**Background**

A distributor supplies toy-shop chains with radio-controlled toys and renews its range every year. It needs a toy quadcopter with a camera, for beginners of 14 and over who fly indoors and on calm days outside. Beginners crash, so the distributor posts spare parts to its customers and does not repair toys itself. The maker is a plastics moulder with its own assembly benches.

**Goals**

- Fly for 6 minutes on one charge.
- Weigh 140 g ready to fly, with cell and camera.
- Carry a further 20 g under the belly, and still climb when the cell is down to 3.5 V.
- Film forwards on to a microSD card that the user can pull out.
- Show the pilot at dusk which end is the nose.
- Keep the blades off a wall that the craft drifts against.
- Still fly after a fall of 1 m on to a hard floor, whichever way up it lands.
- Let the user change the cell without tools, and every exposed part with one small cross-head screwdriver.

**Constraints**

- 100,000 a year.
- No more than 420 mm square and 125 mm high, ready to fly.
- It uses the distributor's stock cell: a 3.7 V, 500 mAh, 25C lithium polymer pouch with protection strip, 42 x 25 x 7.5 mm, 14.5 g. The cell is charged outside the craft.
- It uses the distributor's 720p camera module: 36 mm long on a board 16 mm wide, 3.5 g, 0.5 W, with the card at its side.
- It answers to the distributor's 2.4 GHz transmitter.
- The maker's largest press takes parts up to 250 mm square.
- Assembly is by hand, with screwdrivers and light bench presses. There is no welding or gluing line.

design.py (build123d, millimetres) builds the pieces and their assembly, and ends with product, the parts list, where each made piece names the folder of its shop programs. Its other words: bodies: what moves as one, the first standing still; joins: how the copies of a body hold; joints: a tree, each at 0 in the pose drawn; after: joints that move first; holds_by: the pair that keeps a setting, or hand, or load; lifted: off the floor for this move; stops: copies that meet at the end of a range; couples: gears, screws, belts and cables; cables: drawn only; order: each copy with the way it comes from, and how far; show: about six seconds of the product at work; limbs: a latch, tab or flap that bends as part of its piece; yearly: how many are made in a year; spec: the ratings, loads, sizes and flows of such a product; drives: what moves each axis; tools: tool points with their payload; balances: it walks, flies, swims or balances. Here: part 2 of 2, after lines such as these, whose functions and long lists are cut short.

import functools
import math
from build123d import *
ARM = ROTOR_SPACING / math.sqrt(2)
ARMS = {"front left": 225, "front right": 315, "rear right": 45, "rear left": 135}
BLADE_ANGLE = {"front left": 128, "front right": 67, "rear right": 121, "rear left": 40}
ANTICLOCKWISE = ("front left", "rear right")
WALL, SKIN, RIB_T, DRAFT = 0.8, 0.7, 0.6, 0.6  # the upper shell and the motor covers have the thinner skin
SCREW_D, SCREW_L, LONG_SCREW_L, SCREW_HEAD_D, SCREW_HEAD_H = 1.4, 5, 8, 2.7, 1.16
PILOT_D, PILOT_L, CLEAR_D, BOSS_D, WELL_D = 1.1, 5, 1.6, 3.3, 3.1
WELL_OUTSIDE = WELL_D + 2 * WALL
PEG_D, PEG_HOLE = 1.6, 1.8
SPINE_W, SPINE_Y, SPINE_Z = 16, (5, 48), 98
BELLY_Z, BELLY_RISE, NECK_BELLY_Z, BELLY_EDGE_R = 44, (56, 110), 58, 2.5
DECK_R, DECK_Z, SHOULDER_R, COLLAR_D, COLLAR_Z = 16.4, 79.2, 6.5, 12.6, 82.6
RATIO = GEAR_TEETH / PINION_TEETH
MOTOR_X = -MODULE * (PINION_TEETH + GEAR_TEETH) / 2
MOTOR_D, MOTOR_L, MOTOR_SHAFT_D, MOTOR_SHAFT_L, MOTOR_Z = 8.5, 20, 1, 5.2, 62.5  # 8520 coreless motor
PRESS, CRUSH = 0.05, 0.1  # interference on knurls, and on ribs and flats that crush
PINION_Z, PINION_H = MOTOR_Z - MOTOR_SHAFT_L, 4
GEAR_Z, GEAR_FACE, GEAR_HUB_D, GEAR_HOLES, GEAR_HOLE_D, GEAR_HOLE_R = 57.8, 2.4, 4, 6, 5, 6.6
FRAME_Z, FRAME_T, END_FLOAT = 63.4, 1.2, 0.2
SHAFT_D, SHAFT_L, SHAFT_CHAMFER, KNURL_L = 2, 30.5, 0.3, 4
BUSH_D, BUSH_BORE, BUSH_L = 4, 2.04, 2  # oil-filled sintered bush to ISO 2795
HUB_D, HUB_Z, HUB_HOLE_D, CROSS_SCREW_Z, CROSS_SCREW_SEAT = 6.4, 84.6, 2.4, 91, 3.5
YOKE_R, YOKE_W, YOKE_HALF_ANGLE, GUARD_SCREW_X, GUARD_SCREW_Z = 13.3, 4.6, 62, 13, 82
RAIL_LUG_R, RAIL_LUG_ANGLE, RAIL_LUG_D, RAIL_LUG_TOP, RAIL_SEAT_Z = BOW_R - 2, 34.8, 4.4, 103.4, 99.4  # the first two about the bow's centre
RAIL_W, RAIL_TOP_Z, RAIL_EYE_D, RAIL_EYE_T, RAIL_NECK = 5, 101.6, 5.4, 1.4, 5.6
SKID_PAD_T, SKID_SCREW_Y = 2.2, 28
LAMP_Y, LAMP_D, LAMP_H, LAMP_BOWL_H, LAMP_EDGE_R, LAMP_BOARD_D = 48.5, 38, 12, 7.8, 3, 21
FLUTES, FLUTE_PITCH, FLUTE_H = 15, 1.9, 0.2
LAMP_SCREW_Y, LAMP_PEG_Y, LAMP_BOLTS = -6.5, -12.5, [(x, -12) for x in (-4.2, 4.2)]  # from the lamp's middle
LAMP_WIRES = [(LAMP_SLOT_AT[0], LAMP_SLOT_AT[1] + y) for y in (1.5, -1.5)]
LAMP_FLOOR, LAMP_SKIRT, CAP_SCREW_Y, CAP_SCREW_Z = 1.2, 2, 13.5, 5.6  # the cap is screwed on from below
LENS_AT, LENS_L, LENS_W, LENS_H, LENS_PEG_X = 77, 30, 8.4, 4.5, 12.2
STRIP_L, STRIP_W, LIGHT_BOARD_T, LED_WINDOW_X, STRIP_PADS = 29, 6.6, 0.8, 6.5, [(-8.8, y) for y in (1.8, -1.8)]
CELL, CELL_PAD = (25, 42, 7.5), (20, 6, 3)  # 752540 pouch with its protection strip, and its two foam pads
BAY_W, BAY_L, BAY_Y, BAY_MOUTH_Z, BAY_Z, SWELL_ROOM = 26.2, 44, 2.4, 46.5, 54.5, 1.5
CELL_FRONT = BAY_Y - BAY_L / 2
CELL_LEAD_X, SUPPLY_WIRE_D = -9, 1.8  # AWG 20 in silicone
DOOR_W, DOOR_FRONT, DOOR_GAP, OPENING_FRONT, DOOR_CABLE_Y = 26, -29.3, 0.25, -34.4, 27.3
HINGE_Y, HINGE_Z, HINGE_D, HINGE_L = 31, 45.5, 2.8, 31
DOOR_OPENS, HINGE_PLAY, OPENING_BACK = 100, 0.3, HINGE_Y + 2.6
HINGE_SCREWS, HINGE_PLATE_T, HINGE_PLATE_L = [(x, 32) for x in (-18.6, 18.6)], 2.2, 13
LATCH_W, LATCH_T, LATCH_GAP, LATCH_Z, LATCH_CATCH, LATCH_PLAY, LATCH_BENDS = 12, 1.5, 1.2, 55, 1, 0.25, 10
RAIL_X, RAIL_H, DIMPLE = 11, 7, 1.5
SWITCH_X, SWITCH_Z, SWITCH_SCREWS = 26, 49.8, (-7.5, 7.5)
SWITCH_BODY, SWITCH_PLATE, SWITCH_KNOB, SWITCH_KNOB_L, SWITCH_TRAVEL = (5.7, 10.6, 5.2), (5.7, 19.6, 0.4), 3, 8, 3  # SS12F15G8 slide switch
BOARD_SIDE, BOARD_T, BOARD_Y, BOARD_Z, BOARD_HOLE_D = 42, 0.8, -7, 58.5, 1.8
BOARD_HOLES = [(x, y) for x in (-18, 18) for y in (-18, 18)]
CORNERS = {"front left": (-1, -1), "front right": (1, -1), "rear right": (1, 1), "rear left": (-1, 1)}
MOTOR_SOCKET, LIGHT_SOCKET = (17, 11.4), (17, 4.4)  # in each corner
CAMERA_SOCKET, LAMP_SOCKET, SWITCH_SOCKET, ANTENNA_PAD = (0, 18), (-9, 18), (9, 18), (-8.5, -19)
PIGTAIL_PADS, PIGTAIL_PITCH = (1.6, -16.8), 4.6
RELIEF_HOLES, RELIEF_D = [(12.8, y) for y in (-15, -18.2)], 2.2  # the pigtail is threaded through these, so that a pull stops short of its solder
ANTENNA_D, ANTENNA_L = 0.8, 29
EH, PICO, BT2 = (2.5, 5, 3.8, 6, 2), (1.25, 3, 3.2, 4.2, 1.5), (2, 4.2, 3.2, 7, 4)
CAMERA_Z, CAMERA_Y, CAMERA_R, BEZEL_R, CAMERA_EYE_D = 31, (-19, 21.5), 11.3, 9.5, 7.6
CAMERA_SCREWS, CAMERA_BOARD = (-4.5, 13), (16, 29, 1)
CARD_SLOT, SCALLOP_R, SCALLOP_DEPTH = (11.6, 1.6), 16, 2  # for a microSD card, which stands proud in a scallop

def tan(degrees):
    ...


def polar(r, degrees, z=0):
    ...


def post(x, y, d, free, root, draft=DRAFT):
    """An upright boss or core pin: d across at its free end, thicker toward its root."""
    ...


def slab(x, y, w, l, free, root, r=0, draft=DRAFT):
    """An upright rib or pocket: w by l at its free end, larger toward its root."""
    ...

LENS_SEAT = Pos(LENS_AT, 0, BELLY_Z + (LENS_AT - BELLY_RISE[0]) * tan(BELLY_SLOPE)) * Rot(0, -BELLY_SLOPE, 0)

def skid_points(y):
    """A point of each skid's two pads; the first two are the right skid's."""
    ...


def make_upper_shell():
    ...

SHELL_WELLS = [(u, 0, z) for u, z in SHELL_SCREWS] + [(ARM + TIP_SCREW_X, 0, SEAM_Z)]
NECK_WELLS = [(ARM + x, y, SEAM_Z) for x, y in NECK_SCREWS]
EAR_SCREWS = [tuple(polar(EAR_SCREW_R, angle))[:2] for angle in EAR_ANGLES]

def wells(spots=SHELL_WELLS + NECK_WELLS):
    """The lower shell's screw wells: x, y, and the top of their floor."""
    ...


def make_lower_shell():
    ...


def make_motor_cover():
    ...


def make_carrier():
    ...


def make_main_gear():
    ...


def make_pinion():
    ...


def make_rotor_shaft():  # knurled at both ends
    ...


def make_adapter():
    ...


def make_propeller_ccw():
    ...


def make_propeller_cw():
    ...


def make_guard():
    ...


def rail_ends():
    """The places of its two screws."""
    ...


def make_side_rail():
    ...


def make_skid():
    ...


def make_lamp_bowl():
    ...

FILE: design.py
def make_lamp_cap():
    r, seat, high, crown = LAMP_D / 2, LAMP_D / 2 - WALL - 0.2, LAMP_H - LAMP_BOWL_H - FLUTE_H, 0.7
    edge_x, edge_z = r - LAMP_EDGE_R, high - crown - LAMP_EDGE_R
    rings = [(x + k, high - crown * ((x + k) / edge_x) ** 2 - WALL - 0.2 * (1 - k)) for x in range(2, 14, 2) for k in (0, 1)]  # prisms that spread the light
    with BuildPart() as flutes:  # they run fore and aft over the crown
        with BuildSketch(Plane.XZ):
            with BuildLine():
                on_crown = lambda x, above: (x, high - crown * (x / edge_x) ** 2 + above)
                end = edge_x - 0.5
                ThreePointArc(on_crown(0, FLUTE_H), on_crown(end / 2, FLUTE_H), on_crown(end, FLUTE_H))
                Polyline(on_crown(end, FLUTE_H), on_crown(end + 0.3, -0.3), on_crown(0, -0.3), on_crown(0, FLUTE_H))
            make_face()
        revolve(axis=Axis.Z)
        with BuildSketch():
            with GridLocations(FLUTE_PITCH, 0, FLUTES, 1):
                Rectangle(FLUTE_PITCH / 2, LAMP_D)
        extrude(amount=LAMP_H, mode=Mode.INTERSECT)
    with BuildPart() as cap:
        with BuildSketch(Plane.XZ):
            with BuildLine():
                Polyline((seat - WALL - 0.15, edge_z + 0.6), (seat - WALL, -LAMP_SKIRT), (seat - 0.3, -LAMP_SKIRT), (seat - (LAMP_SKIRT - 0.3) * tan(DRAFT), 0.3 - LAMP_SKIRT), (seat, 0), (r, 0), (r, edge_z))
                RadiusArc((r, edge_z), (edge_x, high - crown), -LAMP_EDGE_R)
                ThreePointArc((edge_x, high - crown), (edge_x / 2, high - crown / 4), (2, high))
                Polyline((2, high), (0, high), (0, high - WALL), (1, high - WALL), *rings, (edge_x - 0.4, high - crown - WALL))
                RadiusArc((edge_x - 0.4, high - crown - WALL), (seat - WALL - 0.15, edge_z + 0.6), 1.8)
            make_face()
        revolve(axis=Axis.Z)
        add(flutes.part)
        foot = CAP_SCREW_Z - LAMP_BOWL_H
        add(post(0, CAP_SCREW_Y, BOSS_D - 0.3, foot, high - crown - 0.3))
        add(post(0, CAP_SCREW_Y, PILOT_D, foot + PILOT_L - 0.3, foot, 0), mode=Mode.SUBTRACT)
    return cap.part


def make_lamp_board():
    with BuildPart() as board:
        Cylinder(LAMP_BOARD_D / 2, LIGHT_BOARD_T, align=(Align.CENTER, Align.CENTER, Align.MIN))
        with Locations((0, LAMP_SCREW_Y)):
            Hole(BOARD_HOLE_D / 2)
    return board.part


def make_arm_lens():
    tub = lambda wall: slab(0, 0, LENS_L - 0.6 - 2 * wall, LENS_W - 0.6 - 2 * wall, wall - LENS_H, 0, r=LENS_W / 2 - 0.5 - wall, draft=4)
    with BuildPart() as room:
        add(tub(WALL))
        fillet(room.edges().group_by(Axis.Z)[0], 2.5 - WALL)
        add([post(0, 0, BOSS_D - 0.3, 0, -LENS_H), slab(LENS_PEG_X + 1.5, 0, 5, 2, 0, -LENS_H)], mode=Mode.SUBTRACT)
    with BuildPart() as lens:
        add(tub(0))
        fillet(lens.edges().group_by(Axis.Z)[0], 2.5)
        add(room.part, mode=Mode.SUBTRACT)
        add(post(LENS_PEG_X, 0, PEG_D, WALL + LIGHT_BOARD_T, 0, 1))
        add(post(0, 0, PILOT_D, WALL - LENS_H - 0.2, 0, 0), mode=Mode.SUBTRACT)
    return lens.part


def make_light_strip():
    with BuildPart() as strip:
        with BuildSketch():
            RectangleRounded(STRIP_L, STRIP_W, 1)
            with Locations((0, 0), (LENS_PEG_X, 0)):
                Circle(BOARD_HOLE_D / 2, mode=Mode.SUBTRACT)
        extrude(amount=LIGHT_BOARD_T)
    return strip.part


def make_flight_board():
    with BuildPart() as board:
        with BuildSketch():
            RectangleRounded(BOARD_SIDE, BOARD_SIDE, 2)
            with Locations(*BOARD_HOLES):
                Circle(BOARD_HOLE_D / 2, mode=Mode.SUBTRACT)
            with Locations(*RELIEF_HOLES):
                Circle(RELIEF_D / 2, mode=Mode.SUBTRACT)
        extrude(amount=BOARD_T)
    return board.part


# ---------------------------------------------------------------- Battery door
LATCH_TOP_Y, LATCH_LEG_Y = DOOR_FRONT - 1, OPENING_FRONT + DOOR_GAP


def make_battery_door():
    inner, ledge = BELLY_Z + WALL, BELLY_Z + WALL + LATCH_PLAY
    with BuildPart() as door:
        with BuildSketch(Plane.XY.offset(BELLY_Z)):
            with Locations((0, (LATCH_LEG_Y + HINGE_Y) / 2)):
                Rectangle(DOOR_W, HINGE_Y - LATCH_LEG_Y)
            with Locations((0, DOOR_FRONT)):
                Rectangle(LATCH_W + 2.4, 10, align=(Align.CENTER, Align.MAX), mode=Mode.SUBTRACT)
            with Locations((0, DOOR_CABLE_Y)):
                SlotOverall(7.5, 3.8, mode=Mode.SUBTRACT)  # passes the camera's plug
        extrude(amount=WALL)
        # The camera's screws lie sunk, clear of the cell
        add([post(0, y, WELL_OUTSIDE, BELLY_Z - DIMPLE, BELLY_Z, 3) for y in CAMERA_SCREWS])
        add([post(0, y, WELL_D, inner - DIMPLE, inner, 3) + post(0, y, CLEAR_D, inner, BELLY_Z - DIMPLE, 0) for y in CAMERA_SCREWS], mode=Mode.SUBTRACT)
        with Locations((0, HINGE_Y, HINGE_Z)):
            Cylinder(HINGE_D / 2, HINGE_L, rotation=(0, 90, 0))
        add(slab(0, HINGE_Y - 0.7, DOOR_W, 1.4, HINGE_Z + 0.3, inner, draft=0))
        add([slab(side * (DOOR_W / 2 - 2.5), HINGE_Y - 2.6, 5, 5.2, HINGE_Z + 0.7, inner, draft=0) for side in (-1, 1)])
        # The ends of two ribs stop the door on the bay's walls; between them the ribs are low, so that the cell may swell
        ribs = [slab(x, BAY_Y, WALL, BAY_L + 5, BAY_MOUTH_Z, inner, draft=2) for x in (-RAIL_X, RAIL_X)]
        add([rib - slab(0, BAY_Y, DOOR_W, BAY_L, BAY_Z - CELL[2] - SWELL_ROOM, BAY_Z, draft=2) for rib in ribs])
        add(slab(0, DOOR_FRONT + 3.5, DOOR_W - 2, 7, inner + 0.6, inner, draft=0))  # spreads the latch's load
        # Two rails stiffen the door, and their ends stop it on the hinge plate
        with BuildSketch(Plane.YZ):
            turn, plate = math.radians(DOOR_OPENS), HINGE_Z - BELLY_Z + HINGE_PLATE_T + 0.02
            end = [(HINGE_Y - (plate + (z - HINGE_Z) * math.cos(turn)) / math.sin(turn), z) for z in (BELLY_Z - RAIL_H, BELLY_Z)]
            Polygon((DOOR_FRONT, BELLY_Z), (DOOR_FRONT + 3, BELLY_Z - 1), (HINGE_Y - 12, BELLY_Z - RAIL_H), *end, align=None)
        web = extrude(amount=DOOR_W, both=True, mode=Mode.PRIVATE)
        add([web & slab(x, 0, 1, 80, BELLY_Z - RAIL_H, BELLY_Z) for x in (-RAIL_X, RAIL_X)])
        # The latch is a hairpin spring with a barb and a finger tab
        with BuildSketch(Plane.YZ):
            outside = [(DOOR_FRONT + LATCH_T, inner), (LATCH_TOP_Y + LATCH_T, LATCH_Z), (LATCH_TOP_Y - LATCH_GAP - LATCH_T + 0.15, LATCH_Z)]
            barb = [(LATCH_LEG_Y + 0.4, ledge + 3), (OPENING_FRONT - LATCH_CATCH, ledge + 0.4), (OPENING_FRONT - LATCH_CATCH, ledge), (LATCH_LEG_Y, ledge)]
            grip = [(LATCH_LEG_Y + 0.05, BELLY_Z - 2.5), (LATCH_LEG_Y + LATCH_T - 0.05, BELLY_Z - 2.5), (LATCH_LEG_Y + LATCH_T, inner)]
            Polygon(*outside, *barb, *grip, (LATCH_TOP_Y - LATCH_GAP, LATCH_Z - LATCH_T), (LATCH_TOP_Y + 0.15, LATCH_Z - LATCH_T), (DOOR_FRONT, inner), align=None)
        hairpin = extrude(amount=LATCH_W, both=True, mode=Mode.PRIVATE)
        add(hairpin & (slab(0, DOOR_FRONT, LATCH_W - 0.3, 20, LATCH_Z, inner) + slab(0, DOOR_FRONT, LATCH_W - 0.3, 20, BELLY_Z - 3, inner)))
    return door.part


def make_hinge_plate():
    with BuildPart() as plate:
        with BuildSketch():
            with Locations((0, HINGE_Y - 3)):
                RectangleRounded(2 * HINGE_SCREWS[1][0] + 5, HINGE_PLATE_L, 2, align=(Align.CENTER, Align.MIN))
            with Locations((0, OPENING_BACK)):
                Rectangle(DOOR_W + 2 * DOOR_GAP, 10, align=(Align.CENTER, Align.MAX), mode=Mode.SUBTRACT)
            with Locations(*HINGE_SCREWS):
                Circle(CLEAR_D / 2, mode=Mode.SUBTRACT)
        extrude(amount=HINGE_PLATE_T)
    return plate.part


# ---------------------------------------------------------------- Camera, drawn about its optical axis
def camera_skin(wall):
    nose, tail = CAMERA_Y
    with BuildPart() as skin:
        with BuildSketch():
            Polygon((0, nose - 0.8), (BEZEL_R, nose + 0.6), (CAMERA_R, nose + 10), (CAMERA_R, tail - 10), (CAMERA_R - 2.3, tail - 1.5), (0, tail), align=None)
            fillet(vertices().filter_by(lambda v: v.X > 1), 2)
            add(mirror(about=Plane.YZ, mode=Mode.PRIVATE))
            if wall:
                offset(amount=-wall)
            split(bisect_by=Plane.YZ)
        revolve(axis=Axis.Y)
        scallop = [post(CAMERA_R - SCALLOP_DEPTH + SCALLOP_R, sum(CAMERA_SCREWS) / 2, 2 * (SCALLOP_R + wall), 0, z, draft=2) for z in (-CAMERA_R, CAMERA_R)]
        add(scallop, mode=Mode.SUBTRACT)
    return skin.part


def camera_ports():
    """The lens looks out through the first, and the lead leaves by the second."""
    return [Solid.make_cylinder(d / 2, 5, Plane((0, y - 2.5, 0), x_dir=(1, 0, 0), z_dir=(0, 1, 0))) for d, y in zip((CAMERA_EYE_D, 3), CAMERA_Y)]


def card_slot():
    return slab(CAMERA_R, sum(CAMERA_SCREWS) / 2, 2 * SCALLOP_DEPTH + 3, CARD_SLOT[0] + 0.2, CAMERA_BOARD[2] / 2 + CARD_SLOT[1], -1, draft=0)


def camera_vents():
    return [slab(x, y, 4, 1.3, -CAMERA_R + 4, -CAMERA_R - 1, r=0.6) for x in (-3.4, 3.4) for y in (1, 4, 7)]


def make_camera_top():  # with the upper half of the bezel
    pad, board = BELLY_Z - DIMPLE - CAMERA_Z, CAMERA_BOARD[2] / 2
    with BuildPart() as top:
        add(camera_skin(0))
        add(camera_skin(WALL), mode=Mode.SUBTRACT)
        split(bisect_by=Plane.XY)
        add([post(0, y, BOSS_D, board, CAMERA_R - 0.6) for y in CAMERA_SCREWS])
        add([post(0, y, 4.6, pad, CAMERA_R - 1, draft=3) for y in CAMERA_SCREWS])
        add([post(0, y, PILOT_D, 0, pad, 0) for y in CAMERA_SCREWS], mode=Mode.SUBTRACT)
        add([*camera_ports(), card_slot()], mode=Mode.SUBTRACT)
    return top.part


def make_camera_bottom():  # with the lower half of the bezel
    board = CAMERA_BOARD[2] / 2
    with BuildPart() as room:
        add(camera_skin(WALL))
        add([post(0, y, WELL_OUTSIDE, -board, -CAMERA_R) for y in CAMERA_SCREWS], mode=Mode.SUBTRACT)
    with BuildPart() as bottom:
        add(camera_skin(0))
        add(room.part, mode=Mode.SUBTRACT)
        split(bisect_by=Plane.XY, keep=Keep.BOTTOM)
        add([post(0, y, WELL_D, -board - WALL, -CAMERA_R - 1) for y in CAMERA_SCREWS], mode=Mode.SUBTRACT)
        add([post(0, y, CLEAR_D, 0, -CAMERA_R, 0) for y in CAMERA_SCREWS], mode=Mode.SUBTRACT)
        add([*camera_ports(), *camera_vents()], mode=Mode.SUBTRACT)
    return bottom.part


# ---------------------------------------------------------------- Bought parts
def make_screw(length=SCREW_L):
    with BuildPart() as screw:
        with BuildSketch(Plane.XZ):
            r, head = SCREW_D / 2, SCREW_HEAD_D / 2
            Polygon((0, -length), (0.15, -length), (r, 0.8 * SCREW_D - length), (r, 0), (head, 0), (head, 0.67), (0.95, SCREW_HEAD_H), (0, SCREW_HEAD_H), align=None)
        revolve(axis=Axis.Z)
        with Locations((0, 0, SCREW_HEAD_H)):
            Box(1.5, 0.35, 1.2, mode=Mode.SUBTRACT)
            Box(0.35, 1.5, 1.2, mode=Mode.SUBTRACT)
    return screw.part


def make_bush():
    with BuildPart() as bush:
        Cylinder(BUSH_D / 2, BUSH_L, align=(Align.CENTER, Align.CENTER, Align.MIN))
        chamfer(bush.edges().filter_by(GeomType.CIRCLE), 0.2)
        Hole(BUSH_BORE / 2)
    return bush.part


def make_motor():
    with BuildPart() as motor:
        Cylinder(MOTOR_D / 2, MOTOR_L, align=(Align.CENTER, Align.CENTER, Align.MIN))
        chamfer(motor.edges().filter_by(GeomType.CIRCLE), 0.3)
        add(post(0, 0, MOTOR_SHAFT_D + 0.04, MOTOR_L - 3, 0, 0), mode=Mode.SUBTRACT)
    return motor.part


def make_motor_shaft():
    with BuildPart() as shaft:
        add(post(0, 0, MOTOR_SHAFT_D, -MOTOR_SHAFT_L, MOTOR_L - 3.05, 0))
    return shaft.part


def make_battery():
    with BuildPart() as cell:
        Box(*CELL, align=(Align.CENTER, Align.CENTER, Align.MIN))
        fillet(cell.edges().filter_by(Axis.Y), 1.5)
    return cell.part


def make_cell_pad():  # drawn free: the door squeezes one by 27% and the bay's back wall the other by 33%, which holds the cell up and forward
    with BuildPart() as pad:
        Box(*CELL_PAD, align=(Align.CENTER, Align.CENTER, Align.MIN))
    return pad.part


def make_antenna():  # a quarter wave at 2.4 GHz
    with BuildPart() as antenna:
        Cylinder(ANTENNA_D / 2, ANTENNA_L, align=(Align.CENTER, Align.CENTER, Align.MIN))
    return antenna.part


def make_switch():
    with BuildPart() as switch:
        Box(*SWITCH_BODY, align=(Align.CENTER, Align.CENTER, Align.MIN))
        Box(*SWITCH_PLATE, align=(Align.CENTER, Align.CENTER, Align.MIN))
        Box(SWITCH_KNOB + 0.1, SWITCH_KNOB + SWITCH_TRAVEL, 4, mode=Mode.SUBTRACT)
        with Locations(*((0, y) for y in SWITCH_SCREWS)):
            Hole(1.1)
        with Locations(*((0, y, SWITCH_BODY[2] + 1.5) for y in (-3, 0, 3))):
            Box(0.5, 1.2, 3)
    return switch.part


def make_switch_knob():
    with BuildPart() as knob:
        Box(SWITCH_KNOB, SWITCH_KNOB, SWITCH_KNOB_L + 1.95, align=(Align.CENTER, Align.CENTER, Align.MAX))
    return knob.part


def make_camera_module():
    w, l, t = CAMERA_BOARD
    with BuildPart() as module:
        with Locations((0, 2.5, 0)):
            Box(w, l, t)
        with Locations((0, -11.5, 0)):
            Box(8, 6, 8)
        with Locations((0, CAMERA_Y[0] + 2.5, 0)):
            Cylinder(CAMERA_EYE_D / 2 - 0.2, 5, rotation=(90, 0, 0))
        with Locations((3, sum(CAMERA_SCREWS) / 2, t / 2)):  # card holder with its card
            Box(15, CARD_SLOT[0] - 0.6, CARD_SLOT[1] - 0.3, align=(Align.CENTER, Align.CENTER, Align.MIN))
        with Locations(*((0, y) for y in CAMERA_SCREWS)):
            Hole(CLEAR_D / 2)
    return module.part


def header(series, pins):
    """A shrouded header with a key slot, its mouth up."""
    pitch, rim, depth, high, _ = series
    wide = (pins - 1) * pitch + rim
    with BuildPart() as socket:
        Box(wide, depth, high, align=(Align.CENTER, Align.CENTER, Align.MIN))
        add(slab(0, 0, wide - 1, depth - 1, 1.2, high, draft=0), mode=Mode.SUBTRACT)
        add(slab(0, depth / 2, pitch, 2, high / 2, high, draft=0), mode=Mode.SUBTRACT)
    return socket.part


def housing(series, pins):
    """The plug for that header, as it sits in it."""
    pitch, rim, depth, high, grip = series
    wide = (pins - 1) * pitch + rim
    with BuildPart() as plug:
        add(slab(0, 0, wide - 1 + PRESS, depth - 1 + PRESS, 1.2, high, draft=0))
        add(slab(0, depth / 2 - 0.5, pitch - 0.2, 1, high / 2 + 0.2, high, draft=0))
        add(slab(0, 0, wide, depth - 1, high, high + grip, draft=0))
    return plug.part


CONNECTORS = {"Motor": (EH, 2), "Battery": (BT2, 2), "Camera": (PICO, 3), "Small": (PICO, 2)}


# ---------------------------------------------------------------- Places
POD = {name: Rot(0, 0, angle) * Pos(ARM, 0, 0) for name, angle in ARMS.items()}
ROTOR = {name: Pos(polar(ARM, angle)) * Rot(0, 0, BLADE_ANGLE[name]) for name, angle in ARMS.items()}
MOTOR = {name: pod * Pos(MOTOR_X, 0, MOTOR_Z) for name, pod in POD.items()}
LENSES = [Rot(0, 0, angle) * LENS_SEAT for angle in ARMS.values()]
UPWARD = Rot(180, 0, 0)
STRIP = Pos(0, 0, WALL + LIGHT_BOARD_T) * UPWARD
BOARD, LAMP, CAMERA = Pos(0, BOARD_Y, BOARD_Z), Pos(0, LAMP_Y, SPINE_Z), Pos(0, 0, CAMERA_Z)
SWITCH, BAY = Pos(SWITCH_X, 0, SWITCH_Z), Pos(0, CELL_FRONT + CELL[1] / 2, BAY_Z - CELL[2])
CELL_PADS = [BAY * Pos(0, 0, -CELL_PAD[2]), BAY * Pos(0, CELL[1] / 2, CELL[2] / 2) * Rot(-90, 0, 0)]
MOTOR_PLUGS, LIGHT_PLUGS = ({name: BOARD * Pos(sx * x, sy * y, BOARD_T) * Rot(0, 0, -90 * sy) for name, (sx, sy) in CORNERS.items()} for x, y in (MOTOR_SOCKET, LIGHT_SOCKET))
BATTERY_PLUG = Pos(5.5, -24.2, 48.8) * Rot(0, -90, 0)  # mated outside the belly, then tucked in before the cell
CAMERA_PLUG, LAMP_PLUG, SWITCH_PLUG = (BOARD * Pos(x, y, BOARD_T) for x, y in (CAMERA_SOCKET, LAMP_SOCKET, SWITCH_SOCKET))
SCREWS = {
    "lens": [lens * Pos(0, 0, WALL + LIGHT_BOARD_T) for lens in LENSES],
    "board": [BOARD * Pos(x, y, BOARD_T) for x, y in BOARD_HOLES],
    "lamp": [LAMP * Pos(0, LAMP_SCREW_Y, LAMP_FLOOR + LIGHT_BOARD_T)],
    "cap": [LAMP * Pos(0, CAP_SCREW_Y, CAP_SCREW_Z - WALL) * UPWARD],
    "switch": [SWITCH * Pos(0, y, SWITCH_PLATE[2]) for y in SWITCH_SCREWS],
    "shell": [Pos(x, y, z - WALL) * UPWARD for x, y, z in wells(SHELL_WELLS)],
    "carrier": [pod * Pos(x, y, FRAME_Z + FRAME_T) for pod in POD.values() for x, y in EAR_SCREWS],
    "propeller": [rotor * Pos(0, CROSS_SCREW_SEAT, CROSS_SCREW_Z) * Rot(-90, 0, 0) for rotor in ROTOR.values()],
    "camera": [CAMERA * Pos(0, y, -CAMERA_BOARD[2] / 2 - WALL) * UPWARD for y in CAMERA_SCREWS],
    "door": [Pos(0, y, BELLY_Z + WALL - DIMPLE) for y in CAMERA_SCREWS],
    "rail": [Rot(0, 0, angle) * Pos(x, y, RAIL_SEAT_Z - RAIL_EYE_T) * UPWARD for angle in range(0, 360, 90) for x, y in rail_ends()],
}
LONG_SCREWS = {
    "neck": [Pos(x, y, z - WALL) * UPWARD for x, y, z in wells(NECK_WELLS)],
    "guard": [pod * Pos(GUARD_SCREW_X, 0, GUARD_SCREW_Z) for pod in POD.values()],
    "bowl": [LAMP * Pos(x, y, LAMP_FLOOR) for x, y in LAMP_BOLTS],
    "skid": [Pos(x, y, BELLY_Z - SKID_PAD_T) * UPWARD for x, y in skid_points(SKID_SCREW_Y)],
    "hinge": [Pos(x, y, BELLY_Z - HINGE_PLATE_T) * UPWARD for x, y in HINGE_SCREWS],
}

if __name__ == "__main__":
    cover, carrier, bush, shaft, gear, pinion = make_motor_cover(), make_carrier(), make_bush(), make_rotor_shaft(), make_main_gear(), make_pinion()
    adapter, ccw, cw, guard, rail, skid = make_adapter(), make_propeller_ccw(), make_propeller_cw(), make_guard(), make_side_rail(), make_skid()
    lens, strip, motor, motor_shaft = make_arm_lens(), make_light_strip(), make_motor(), make_motor_shaft()
    screw, long_screw, cell_pad = make_screw(), make_screw(LONG_SCREW_L), make_cell_pad()
    socket = {name: header(*kind) for name, kind in CONNECTORS.items()}
    plug = {name: housing(*kind) for name, kind in CONNECTORS.items()}
    pods = POD.values()
    assembly = Compound(children=[
        Location() * make_lower_shell(),  # Lower shell-1
        Location() * make_upper_shell(),  # Upper shell-1
        *[pod * cover for pod in pods],  # Motor cover
        *[pod * carrier for pod in pods],  # Carrier
        *[pod * Pos(0, 0, z) * bush for z in (FRAME_Z, COLLAR_Z - BUSH_L) for pod in pods],  # Bush
        *[MOTOR[name] * motor for name in ARMS if name in ANTICLOCKWISE],  # Motor
        *[MOTOR[name] * motor_shaft for name in ARMS if name in ANTICLOCKWISE],  # Motor shaft
        *[MOTOR[name] * motor for name in ARMS if name not in ANTICLOCKWISE],  # Reverse motor
        *[MOTOR[name] * motor_shaft for name in ARMS if name not in ANTICLOCKWISE],  # Reverse motor shaft
        *[pod * Pos(MOTOR_X, 0, PINION_Z) * pinion for pod in pods],  # Pinion
        *[pod * gear for pod in pods],  # Main gear
        *[pod * Pos(0, 0, GEAR_Z) * shaft for pod in pods],  # Rotor shaft
        *[rotor * adapter for rotor in ROTOR.values()],  # Propeller adapter
        *[ROTOR[name] * ccw for name in ARMS if name in ANTICLOCKWISE],  # Propeller CCW
        *[ROTOR[name] * cw for name in ARMS if name not in ANTICLOCKWISE],  # Propeller CW
        *[pod * guard for pod in pods],  # Guard
        *[Rot(0, 0, angle) * rail for angle in range(0, 360, 90)],  # Side rail
        *[Rot(0, 0, angle) * skid for angle in (0, 180)],  # Skid
        *[place * lens for place in LENSES[:2]],  # Front lens
        *[place * lens for place in LENSES[2:]],  # Rear lens
        *[place * STRIP * strip for place in LENSES],  # Light strip
        LAMP * make_lamp_bowl(),  # Lamp bowl-1
        LAMP * Pos(0, 0, LAMP_FLOOR) * make_lamp_board(),  # Lamp board-1
        LAMP * Pos(0, 0, LAMP_BOWL_H) * make_lamp_cap(),  # Lamp cap-1
        BOARD * make_flight_board(),  # Flight board-1
        BOARD * Pos(*ANTENNA_PAD, BOARD_T) * make_antenna(),  # Antenna-1
        *[place * socket["Motor"] for place in MOTOR_PLUGS.values()],  # Motor socket
        *[place * plug["Motor"] for place in MOTOR_PLUGS.values()],  # Motor plug
        BATTERY_PLUG * socket["Battery"],  # Battery socket-1
        BATTERY_PLUG * plug["Battery"],  # Battery plug-1
        CAMERA_PLUG * socket["Camera"],  # Camera socket-1
        CAMERA_PLUG * plug["Camera"],  # Camera plug-1
        *[place * socket["Small"] for place in (*LIGHT_PLUGS.values(), LAMP_PLUG, SWITCH_PLUG)],  # Small socket
        *[place * plug["Small"] for place in (*LIGHT_PLUGS.values(), LAMP_PLUG, SWITCH_PLUG)],  # Small plug
        SWITCH * make_switch(),  # Power switch-1
        SWITCH * Pos(0, SWITCH_TRAVEL / 2, 1.95) * make_switch_knob(),  # Switch knob-1
        BAY * make_battery(),  # Battery-1
        *[place * cell_pad for place in CELL_PADS],  # Cell pad
        Location() * make_battery_door(),  # Battery door-1
        Pos(0, 0, BELLY_Z - HINGE_PLATE_T) * make_hinge_plate(),  # Hinge plate-1
        CAMERA * make_camera_top(),  # Camera top-1
        CAMERA * make_camera_bottom(),  # Camera bottom-1
        CAMERA * make_camera_module(),  # Camera module-1
        *[place * screw for places in SCREWS.values() for place in places],  # Screw
        *[place * long_screw for places in LONG_SCREWS.values() for place in places],  # Long screw
    ])


# ---------------------------------------------------------------- The product
UP, DOWN = [0, 0, 1], [0, 0, -1]


def spot(place, x, y, z):
    return [round(v, 2) for v in (place * Pos(x, y, z)).position]


def way(place, x, y, z):
    return [round(v, 4) for v in ((place * Pos(x, y, z)).position - place.position).normalized()]


def screws(use):
    piece, uses = ("Screw", SCREWS) if use in SCREWS else ("Long screw", LONG_SCREWS)
    first = sum(len(uses[name]) for name in list(uses)[: list(uses).index(use)])
    return [f"{piece}-{first + k + 1}" for k in range(len(uses[use]))]


def copies(piece, count=4):
    return [f"{piece}-{k + 1}" for k in range(count)]


def put(names, source=None, travel=0):
    return {"put": [names] if isinstance(names, str) else names, **({"from": source, "travel": travel} if source else {})}


def propeller_of(name):
    return f"Propeller {'CCW' if name in ANTICLOCKWISE else 'CW'}-{list(ARMS).index(name) // 2 + 1}"


def motor_of(k):
    """The can and the shaft of the k-th arm's motor."""
    piece = "Motor" if list(ARMS)[k - 1] in ANTICLOCKWISE else "Reverse motor"
    return [f"{piece}-{(k + 1) // 2}", f"{piece} shaft-{(k + 1) // 2}"]


def lens_of(k):
    return f"{'Front' if k < 3 else 'Rear'} lens-{(k - 1) % 2 + 1}"


def drive_steps(k):
    return [
        {"group": f"shaft {k}", "steps": [put(f"Propeller adapter-{k}"), put(f"Rotor shaft-{k}", DOWN, 8)]},
        {"group": f"motor {k}", "steps": [put(motor_of(k)), put(f"Pinion-{k}", DOWN, 6)]},
        {"group": f"drive {k}", "steps": [put(f"Carrier-{k}"), put(f"Bush-{k}", DOWN, 45), put(f"Bush-{k + 4}", UP, 5), put(f"@shaft {k}", UP, 30),
                                          put(f"Main gear-{k}", DOWN, 45), put(f"@motor {k}", UP, 40)]},
    ]


def run(place, *points, body="frame"):
    """Points of a wire in a place's frame: x, y, z and its heading there."""
    return [[body, spot(place, *p[:3]), way(place, *p[3:])] for p in points]


def pin(place, connector, k, socket=False):
    """Where a wire enters a plug, or the back of its socket."""
    (pitch, _, _, high, grip), pins = CONNECTORS[connector]
    return run(place, ((k - (pins - 1) / 2) * pitch, 0, 0 if socket else high + grip, 0, 0, 1 if socket else -1))


def wire(d, colour, *parts):
    return {"d": d, "finish": f"{colour} plastic", "through": [point for part in parts for point in part]}


def arm_wires(k, name):
    """Two motor leads and two light leads; they pass the screw bosses on the side of their socket."""
    arm, side = Rot(0, 0, ARMS[name]), 1 if k % 2 == 0 else -1
    colours = ("white", "black") if name in ANTICLOCKWISE else ("red", "blue")
    inboard = lambda n: run(arm, (58, side * (4 + n), 67, -1, side * 0.15, 0.2), (40, side * (7 + 1.4 * n), 73, -1, side * 0.15, 0.25))
    motor_top, wires = MOTOR_Z + MOTOR_L, []
    for n in (0, 1):
        v = side * (n - 0.5) * 1.2
        lead = run(arm, (ARM + MOTOR_X - 1.2, v, motor_top, -1, 0, 0.6), (115.1, v, 81.3, -0.5, 0, -1), (109, v, 73, -1, 0, -0.7),
                   (98, side * (3.6 + n), 69.5, -1, side * 0.1, -0.15))
        wires.append(wire(0.9, colours[n], lead, inboard(n), pin(MOTOR_PLUGS[name], "Motor", n)))
        x, y = STRIP_PADS[n]
        lead = run(arm * LENS_SEAT, (x, -y, WALL + LIGHT_BOARD_T, 0, 0, 1))
        wires.append(wire(0.6, ("red", "black")[n], lead, inboard(n + 2), pin(LIGHT_PLUGS[name], "Small", n)))
    return wires


HERE = Location()


def cell_lead(n):
    """About 55 long, in a loop to the left of the latch."""
    loop = run(Pos(0, 0, 2 * n), (CELL_LEAD_X, CELL_FRONT, 49.5, -0.15, -1, 0), (-15.4, -28, 49.3, -1, -0.8, 0), (-22.4, -37.5, 48.8, 0, -1, 0), (-16.8, -43.1, 48.4, 1, 0, 0),
               (-11.2, -37.5, 48, 0, 1, 0), (-11.2, -29.9, 47.8, 0, 1, 0))
    return loop + pin(BATTERY_PLUG, "Battery", n)


def pigtail(n):
    """From its pad over to its relief hole, and from there about 55 long, in a coil to the right of the latch: the socket comes 40 out of the belly."""
    (x, y), pad_y = RELIEF_HOLES[n], PIGTAIL_PADS[1] + (0.5 - n) * PIGTAIL_PITCH
    r = (x - PIGTAIL_PADS[0]) / 2
    arch = run(BOARD, (PIGTAIL_PADS[0], pad_y, BOARD_T, 0, 0, 1), (x - r, (y + pad_y) / 2, BOARD_T + r, 2 * r, y - pad_y, 0), (x, y, BOARD_T, 0, 0, -1), (x, y, 0, 0, 0, -1))
    coil = run(Pos(0, 0, 2 * n), (x, -29.8, 50.7, 0, -1, -0.25), (x, -34.4, 50, 0, -1, -0.1), (18.6, -40.2, 49.1, 1, 0, -0.1), (24.4, -34.4, 48.3, 0, 1, -0.08), (18.6, -28.6, 47.8, -1, 0, 0))
    return arch + coil + pin(BATTERY_PLUG, "Battery", n, socket=True)


def lamp_lead(n):
    """About 130 long, with a service loop under the dome."""
    drop = run(LAMP, (*LAMP_WIRES[n], LAMP_FLOOR, 0, 0, -1), (*LAMP_WIRES[n], -4, 0, 0, -1))
    loop = run(Pos(0, 0, n), (-3, 34, 84, 0.4, -1, -0.2), (12, 17, 82, 0.7, -1, 0), (17, 0, 82, 0, -1, 0), (0, -16, 82, -1, 0, 0), (-15, -2, 80, 0, 1, -0.2))
    return drop + loop + run(LAMP_PLUG, (1.25 * n - 2.5, -3, 14, 0.4, 0.7, -1)) + pin(LAMP_PLUG, "Small", n)


# Supply rails
#   CELL  3.7 V from the cell, through its protection strip, the battery plug and the board's pigtail, all in AWG 20: 5.5 A in hover, 11.6 A peak.
#   VSW   CELL behind a 0.75 A resettable fuse and the slide switch, by a small plug: regulator, lights and camera, 0.35 A.
#   VBAT  CELL behind a high-side MOSFET that VSW turns on: the four motors. The switch cuts it too.
#   +3V0  from VSW by a 250 mA regulator: controller, inertial sensor and radio, 30 mA.
# Loads
#   Each motor (1.85 A in hover, 2.8 A peak, AWG 26): its own low-side MOSFET, flywheel diode and 10 milliohm shunt, by its 3 A motor plug.
#     The controller reads each shunt in every pulse and holds the current to 2.8 A, at start too. A rotor that stays blocked for 0.3 s stops all four.
#   Each light strip (25 mA) and the lamp (37 mA): the lights' MOSFET, each by a small plug.
#   Camera (150 mA): supply, trigger and ground by the camera plug.
#   There are no brakes, encoders or stop button.
#   The cell has two leads: its thermistor works on the protection strip alone. It is taken out to be charged.
CABLES = [
    *(w for k, name in enumerate(ARMS, 1) for w in arm_wires(k, name)),
    *(wire(d, colour, lead(n)) for d, lead in ((SUPPLY_WIRE_D, cell_lead), (SUPPLY_WIRE_D, pigtail), (0.6, lamp_lead)) for n, colour in enumerate(("red", "black"))),
    *(wire(0.6, colour, run(SWITCH, (0, 3 * n, SWITCH_BODY[2] + 3, 0, 0, 1)), run(HERE, (25, 9 + 2 * n, 66, -0.3, 0.3, 1)), pin(SWITCH_PLUG, "Small", n))
      for n, colour in enumerate(("white", "black"))),
    *(wire(0.6, colour, run(CAMERA, (x, 17, 0, 0, 1, 0), (x, CAMERA_Y[1] + 1, 0, 0, 1, 0), body="door"), run(HERE, (1.5 * x, DOOR_CABLE_Y - 1, BELLY_Z, 0, 0, 1), body="door"),
           run(HERE, (1.5 * x, DOOR_CABLE_Y, 60, 0, 0, 1), (1.5 * x, 19, 73, 0, -1, 0)), pin(CAMERA_PLUG, "Camera", n))
      for n, (colour, x) in enumerate((("red", -0.8), ("yellow", 0), ("black", 0.8)))),
]


def made(name, material, finish):
    return {"folder": name, "material": material, "finish": finish}


WHITE = "#f4f4f2 plastic"
SWITCH_NAME = "slide switch SS12F15G8, 0.5 A"
# The motor is sold in two hands, as seen on its shaft's end, with opposite polarity and brush lay; each turns the rotor of its own hand
MOTOR_NAME = "coreless brushed motor 8520 {}, 3.7 V 2 A, 17000 rpm/V, 0.39 ohm"
MOTOR_HANDS = {"Motor": "CCW (white and black leads)", "Reverse motor": "CW (red and blue leads)"}
PLUG_NAMES = {"Motor": "JST EH 2-pin {}, 3 A", "Battery": "BT2.0 2-pin battery {}, 9 A, 15 A in bursts", "Camera": "Molex PicoBlade 3-pin {}, 1 A", "Small": "Molex PicoBlade 2-pin {}, 1 A"}
NUMBERED = list(enumerate(ARMS, 1))
SOCKETS = [*copies("Motor socket"), "Camera socket-1", *copies("Small socket", 6)]
SPIN = {name: 1 if name in ANTICLOCKWISE else -1 for name in ARMS}

product = {
    "name": "Toy camera quadcopter",
    "yearly": 100000,
    "pieces": {
        "Lower shell": made("lower_shell", "PP", WHITE),
        "Upper shell": made("upper_shell", "PP", WHITE),
        "Motor cover": made("motor_cover", "PP", WHITE),
        "Carrier": made("carrier", "PA6", WHITE),
        "Pinion": made("pinion", "PA6", "#e8e2cf plastic"),
        "Main gear": made("main_gear", "acetal (POM)", "#efece0 plastic"),
        "Rotor shaft": made("rotor_shaft", "stainless steel 304", "stainless steel"),
        "Propeller adapter": made("adapter", "acetal (POM)", "#efece0 plastic"),
        "Propeller CCW": made("propeller_ccw", "PP", WHITE),
        "Propeller CW": made("propeller_cw", "PP", WHITE),
        "Guard": made("guard", "PP", WHITE),
        "Side rail": made("side_rail", "PP", WHITE),
        "Skid": made("skid", "PP", WHITE),
        "Front lens": made("arm_lens", "PS", "#f08a3c plastic"),
        "Rear lens": made("arm_lens", "PS", "#2fae8a plastic"),
        "Light strip": made("light_strip", "FR4", "white"),
        "Lamp bowl": made("lamp_bowl", "PP", "clear"),  # a clarified grade: the lamp takes upside-down landings
        "Lamp cap": made("lamp_cap", "PP", "clear"),
        "Lamp board": made("lamp_board", "FR4", "white"),
        "Flight board": made("flight_board", "FR4", "red"),
        "Battery door": made("battery_door", "PP", WHITE),
        "Hinge plate": made("hinge_plate", "ABS", WHITE),
        "Camera top": made("camera_top", "PP", WHITE),
        "Camera bottom": made("camera_bottom", "PP", WHITE),
        **{piece: {"bought": MOTOR_NAME.format(hand), "material": "steel", "finish": "nickel", "grams": 4.8} for piece, hand in MOTOR_HANDS.items()},
        **{f"{piece} shaft": {"bought": MOTOR_NAME.format(hand), "material": "steel", "finish": "steel", "grams": 0.14} for piece, hand in MOTOR_HANDS.items()},
        "Bush": {"bought": f"oil-filled sintered bronze bush ISO 2795, {SHAFT_D} x {BUSH_D} x {BUSH_L}", "material": "sintered bronze", "finish": "bronze"},
        "Battery": {"bought": "lithium polymer cell 752540, 3.7 V 500 mAh 25C, with protection circuit and thermistor", "finish": "aluminium", "grams": 14.5},
        "Cell pad": {"bought": "self-adhesive soft polyurethane foam pad 20 x 6 x 3", "material": "foam", "finish": "black rubber"},
        "Antenna": {"bought": "insulated antenna wire 0.8 x 29", "material": "copper", "finish": "black plastic", "grams": 0.05},
        "Camera module": {"bought": "720p camera module with lens and microSD card in a push-pull holder, 3.7 V 0.5 W", "finish": "black plastic", "grams": 3.5},
        "Power switch": {"bought": SWITCH_NAME, "material": "steel", "finish": "nickel", "grams": 0.7},
        "Switch knob": {"bought": SWITCH_NAME, "material": "PA6", "finish": "black plastic", "grams": 0.1},
        **{f"{name} {part}": {"bought": text.format(part), "material": "PA6", "finish": "#efe9d6 plastic"} for name, text in PLUG_NAMES.items() for part in ("socket", "plug")},
        "Screw": {"bought": f"TAPPING {SCREW_D}x{SCREW_L}"},
        "Long screw": {"bought": f"TAPPING {SCREW_D}x{LONG_SCREW_L}"},
    },
    "bodies": {
        "frame": ["Lower shell-1"],
        **{f"{name} rotor": [f"Rotor shaft-{k}", f"Main gear-{k}", f"Propeller adapter-{k}", propeller_of(name), screws("propeller")[k - 1]] for k, name in NUMBERED},
        **{f"{name} motor": [motor_of(k)[1], f"Pinion-{k}"] for k, name in NUMBERED},
        "door": ["Battery door-1", "Camera top-1", "Camera bottom-1", "Camera module-1", *screws("camera"), *screws("door")],
        "knob": ["Switch knob-1"],
    },
    "joins": [
        *([f"{a}-{k}", f"{b}-{k}", "press"] for k, _ in NUMBERED for a, b in (("Bush", "Carrier"), ("Main gear", "Rotor shaft"), ("Propeller adapter", "Rotor shaft"))),
        *([part, f"{seat}-{k}", "press"] for k, _ in NUMBERED for part, seat in zip(motor_of(k), ("Carrier", "Pinion"))),
        *([f"Bush-{k + 4}", f"Carrier-{k}", "press"] for k, _ in NUMBERED),
        *([name, "Battery-1", "glue"] for name in copies("Cell pad", 2)),
        *([name, "Flight board-1", "solder"] for name in (*SOCKETS, "Antenna-1")),
        *([name.replace("socket", "plug"), name, "press"] for name in (*SOCKETS, "Battery socket-1")),
    ],
    "joints": [
        *({"name": f"{name} rotor", "type": "hinge", "on": "frame", "moves": f"{name} rotor", "at": spot(POD[name], 0, 0, COLLAR_Z - 1), "axis": UP} for name in ARMS),
        *({"name": f"{name} motor", "type": "hinge", "on": "frame", "moves": f"{name} motor", "at": spot(POD[name], MOTOR_X, 0, MOTOR_Z + 2), "axis": UP} for name in ARMS),
        # The craft is picked up to open the door; the latch's square barb holds it shut
        {"name": "door", "type": "hinge", "on": "frame", "moves": "door", "at": [0, HINGE_Y, HINGE_Z], "axis": [1, 0, 0], "range": [0, DOOR_OPENS],
         "after": {"latch": LATCH_BENDS}, "holds_by": ["Battery door-1", "Lower shell-1"], "lifted": True},
        {"name": "switch", "type": "slide", "on": "frame", "moves": "knob", "at": spot(SWITCH, 0, 0, 1), "axis": [0, 1, 0], "range": [-SWITCH_TRAVEL, 0],
         "holds_by": ["Switch knob-1", "Power switch-1"]},
    ],

    "limbs": [{"name": "latch", "of": "Battery door-1", "box": [[-LATCH_W / 2 - 0.3, OPENING_FRONT - LATCH_CATCH - 0.3, BELLY_Z - 3], [LATCH_W / 2 + 0.3, LATCH_TOP_Y - 0.9, LATCH_Z - LATCH_T]],
               "at": [0, LATCH_TOP_Y - LATCH_GAP - LATCH_T / 2, LATCH_Z - LATCH_T], "axis": [1, 0, 0], "range": [0, LATCH_BENDS]}],
    "stops": [
        {"joint": "door", "at": 0, "between": ["Battery door-1", "Lower shell-1"]},
        {"joint": "door", "at": DOOR_OPENS, "between": ["Battery door-1", "Hinge plate-1"]},
        *({"joint": "switch", "at": at, "between": ["Switch knob-1", "Power switch-1"]} for at in (-SWITCH_TRAVEL, 0)),
    ],
    "couples": [{"follows": f"{name} motor", "drive": f"{name} rotor", "ratio": -RATIO, "between": [f"Pinion-{k}", f"Main gear-{k}"]} for k, name in NUMBERED],
    # The motor gives 0.56 mN m an ampere over 0.15 A, the gears 6.8 times that at 87%: 6.1 mN m at its rated 2 A, 8.7 at the board's limit of 2.8 A.
    # Hover takes 5.6 mN m at 3930 rpm, and 6.3 with the payload. With 0.07 ohm in each motor's leads and driver and 0.06 in the supply,
    # the four lift 258 g at the limit (4900 rpm, from a full cell down to 3.95 V), 236 g at 3.7 V and 219 g at 3.5 V
    "drives": [{"joint": f"{name} rotor", "by": motor_of(k), "rated": 0.0061, "peak": 0.0087, "speed": 29400} for k, name in NUMBERED],
    "tools": [{"on": "Lower shell-1", "at": [0, 0, BELLY_Z], "payload_kg": 0.02}],
    "balances": True,
    "cables": CABLES,
    "order": [
        *(step for k, _ in NUMBERED for step in drive_steps(k)),
        {"group": "board", "steps": [put("Flight board-1"), put([*SOCKETS, "Antenna-1"], UP, 8)]},
        # The lamp's board comes with its lead, whose plug is dropped through the slot in bowl and shell
        {"group": "top", "steps": [put("Upper shell-1"), put("Lamp bowl-1", UP, 8), put(screws("bowl"), UP, 15), put("Lamp board-1", UP, 8), put(screws("lamp"), UP, 12),
                                   put("Lamp cap-1", UP, 8), put(screws("cap"), DOWN, 12)]},
        {"group": "door", "steps": [put("Camera top-1"), put("Camera module-1", DOWN, 10), put("Camera bottom-1", DOWN, 10), put(screws("camera"), DOWN, 18),
                                    put("Battery door-1", UP, 10), put(screws("door"), UP, 10)]},
        {"group": "cell", "steps": [put("Battery-1"), put("Cell pad-1", DOWN, 8), put("Cell pad-2", [0, 1, 0], 8)]},
        {"group": "battery plugs", "steps": [put("Battery socket-1"), put("Battery plug-1", [-1, 0, 0], 8)]},
        put("Lower shell-1"),
        *(step for k, place in enumerate(LENSES, 1) for step in (put(lens_of(k), way(place, 0, 0, -1), 10), put(f"Light strip-{k}", way(place, 0, 0, 1), 25),
                                                                 put(screws("lens")[k - 1], way(place, 0, 0, 1), 25))),
        put(["Power switch-1", "Switch knob-1"], UP, 30),
        put(screws("switch"), UP, 30),
        *(put(f"@drive {k}", UP, 50) for k, _ in NUMBERED),
        put(screws("carrier"), UP, 35),
        put("@board", UP, 20),
        put(screws("board"), UP, 20),
        put("@cell", DOWN, 30),
        put("@battery plugs", DOWN, 30),
        put("@door", DOWN, 30),
        put("Hinge plate-1", DOWN, 30),
        put(screws("hinge"), DOWN, 30),
        put([name.replace("socket", "plug") for name in SOCKETS], UP, 15),
        put("@top", UP, 40),
        put(copies("Motor cover"), UP, 35),
        put(screws("shell") + screws("neck"), DOWN, 50),
        put(copies("Guard"), UP, 25),
        put(screws("guard"), UP, 25),
        put(copies("Side rail"), DOWN, 10),
        put(screws("rail"), DOWN, 12),
        put([propeller_of(name) for name in ARMS], UP, 25),
        *(put(screws("propeller")[k - 1], way(ROTOR[name], 0, 1, 0), 8) for k, name in NUMBERED),
        put(copies("Skid", 2), DOWN, 10),
        put(screws("skid"), DOWN, 50),
    ],
    "show": [
        {"light": True, "move": {f"{name} rotor": 360 * SPIN[name] for name in ARMS}, "seconds": 1.5},
        {"move": {f"{name} rotor": 1440 * SPIN[name] for name in ARMS}, "seconds": 1.5, "steady": True},
        {"move": {f"{name} rotor": (2880 if name.startswith("rear") else 2160) * SPIN[name] for name in ARMS}, "seconds": 1.5, "steady": True},
        {"move": {f"{name} rotor": ((2880 if name.startswith("rear") else 2160) + 1080 + 360 * SPIN[name]) * SPIN[name] for name in ARMS}, "seconds": 1.5, "steady": True},
    ],
    "spec": {
        "size": [380, 380, None],
        "grams": 140,
        "volts": 3.7,
        "watts": 19,
        "run_hours": 0.1,
    },
}
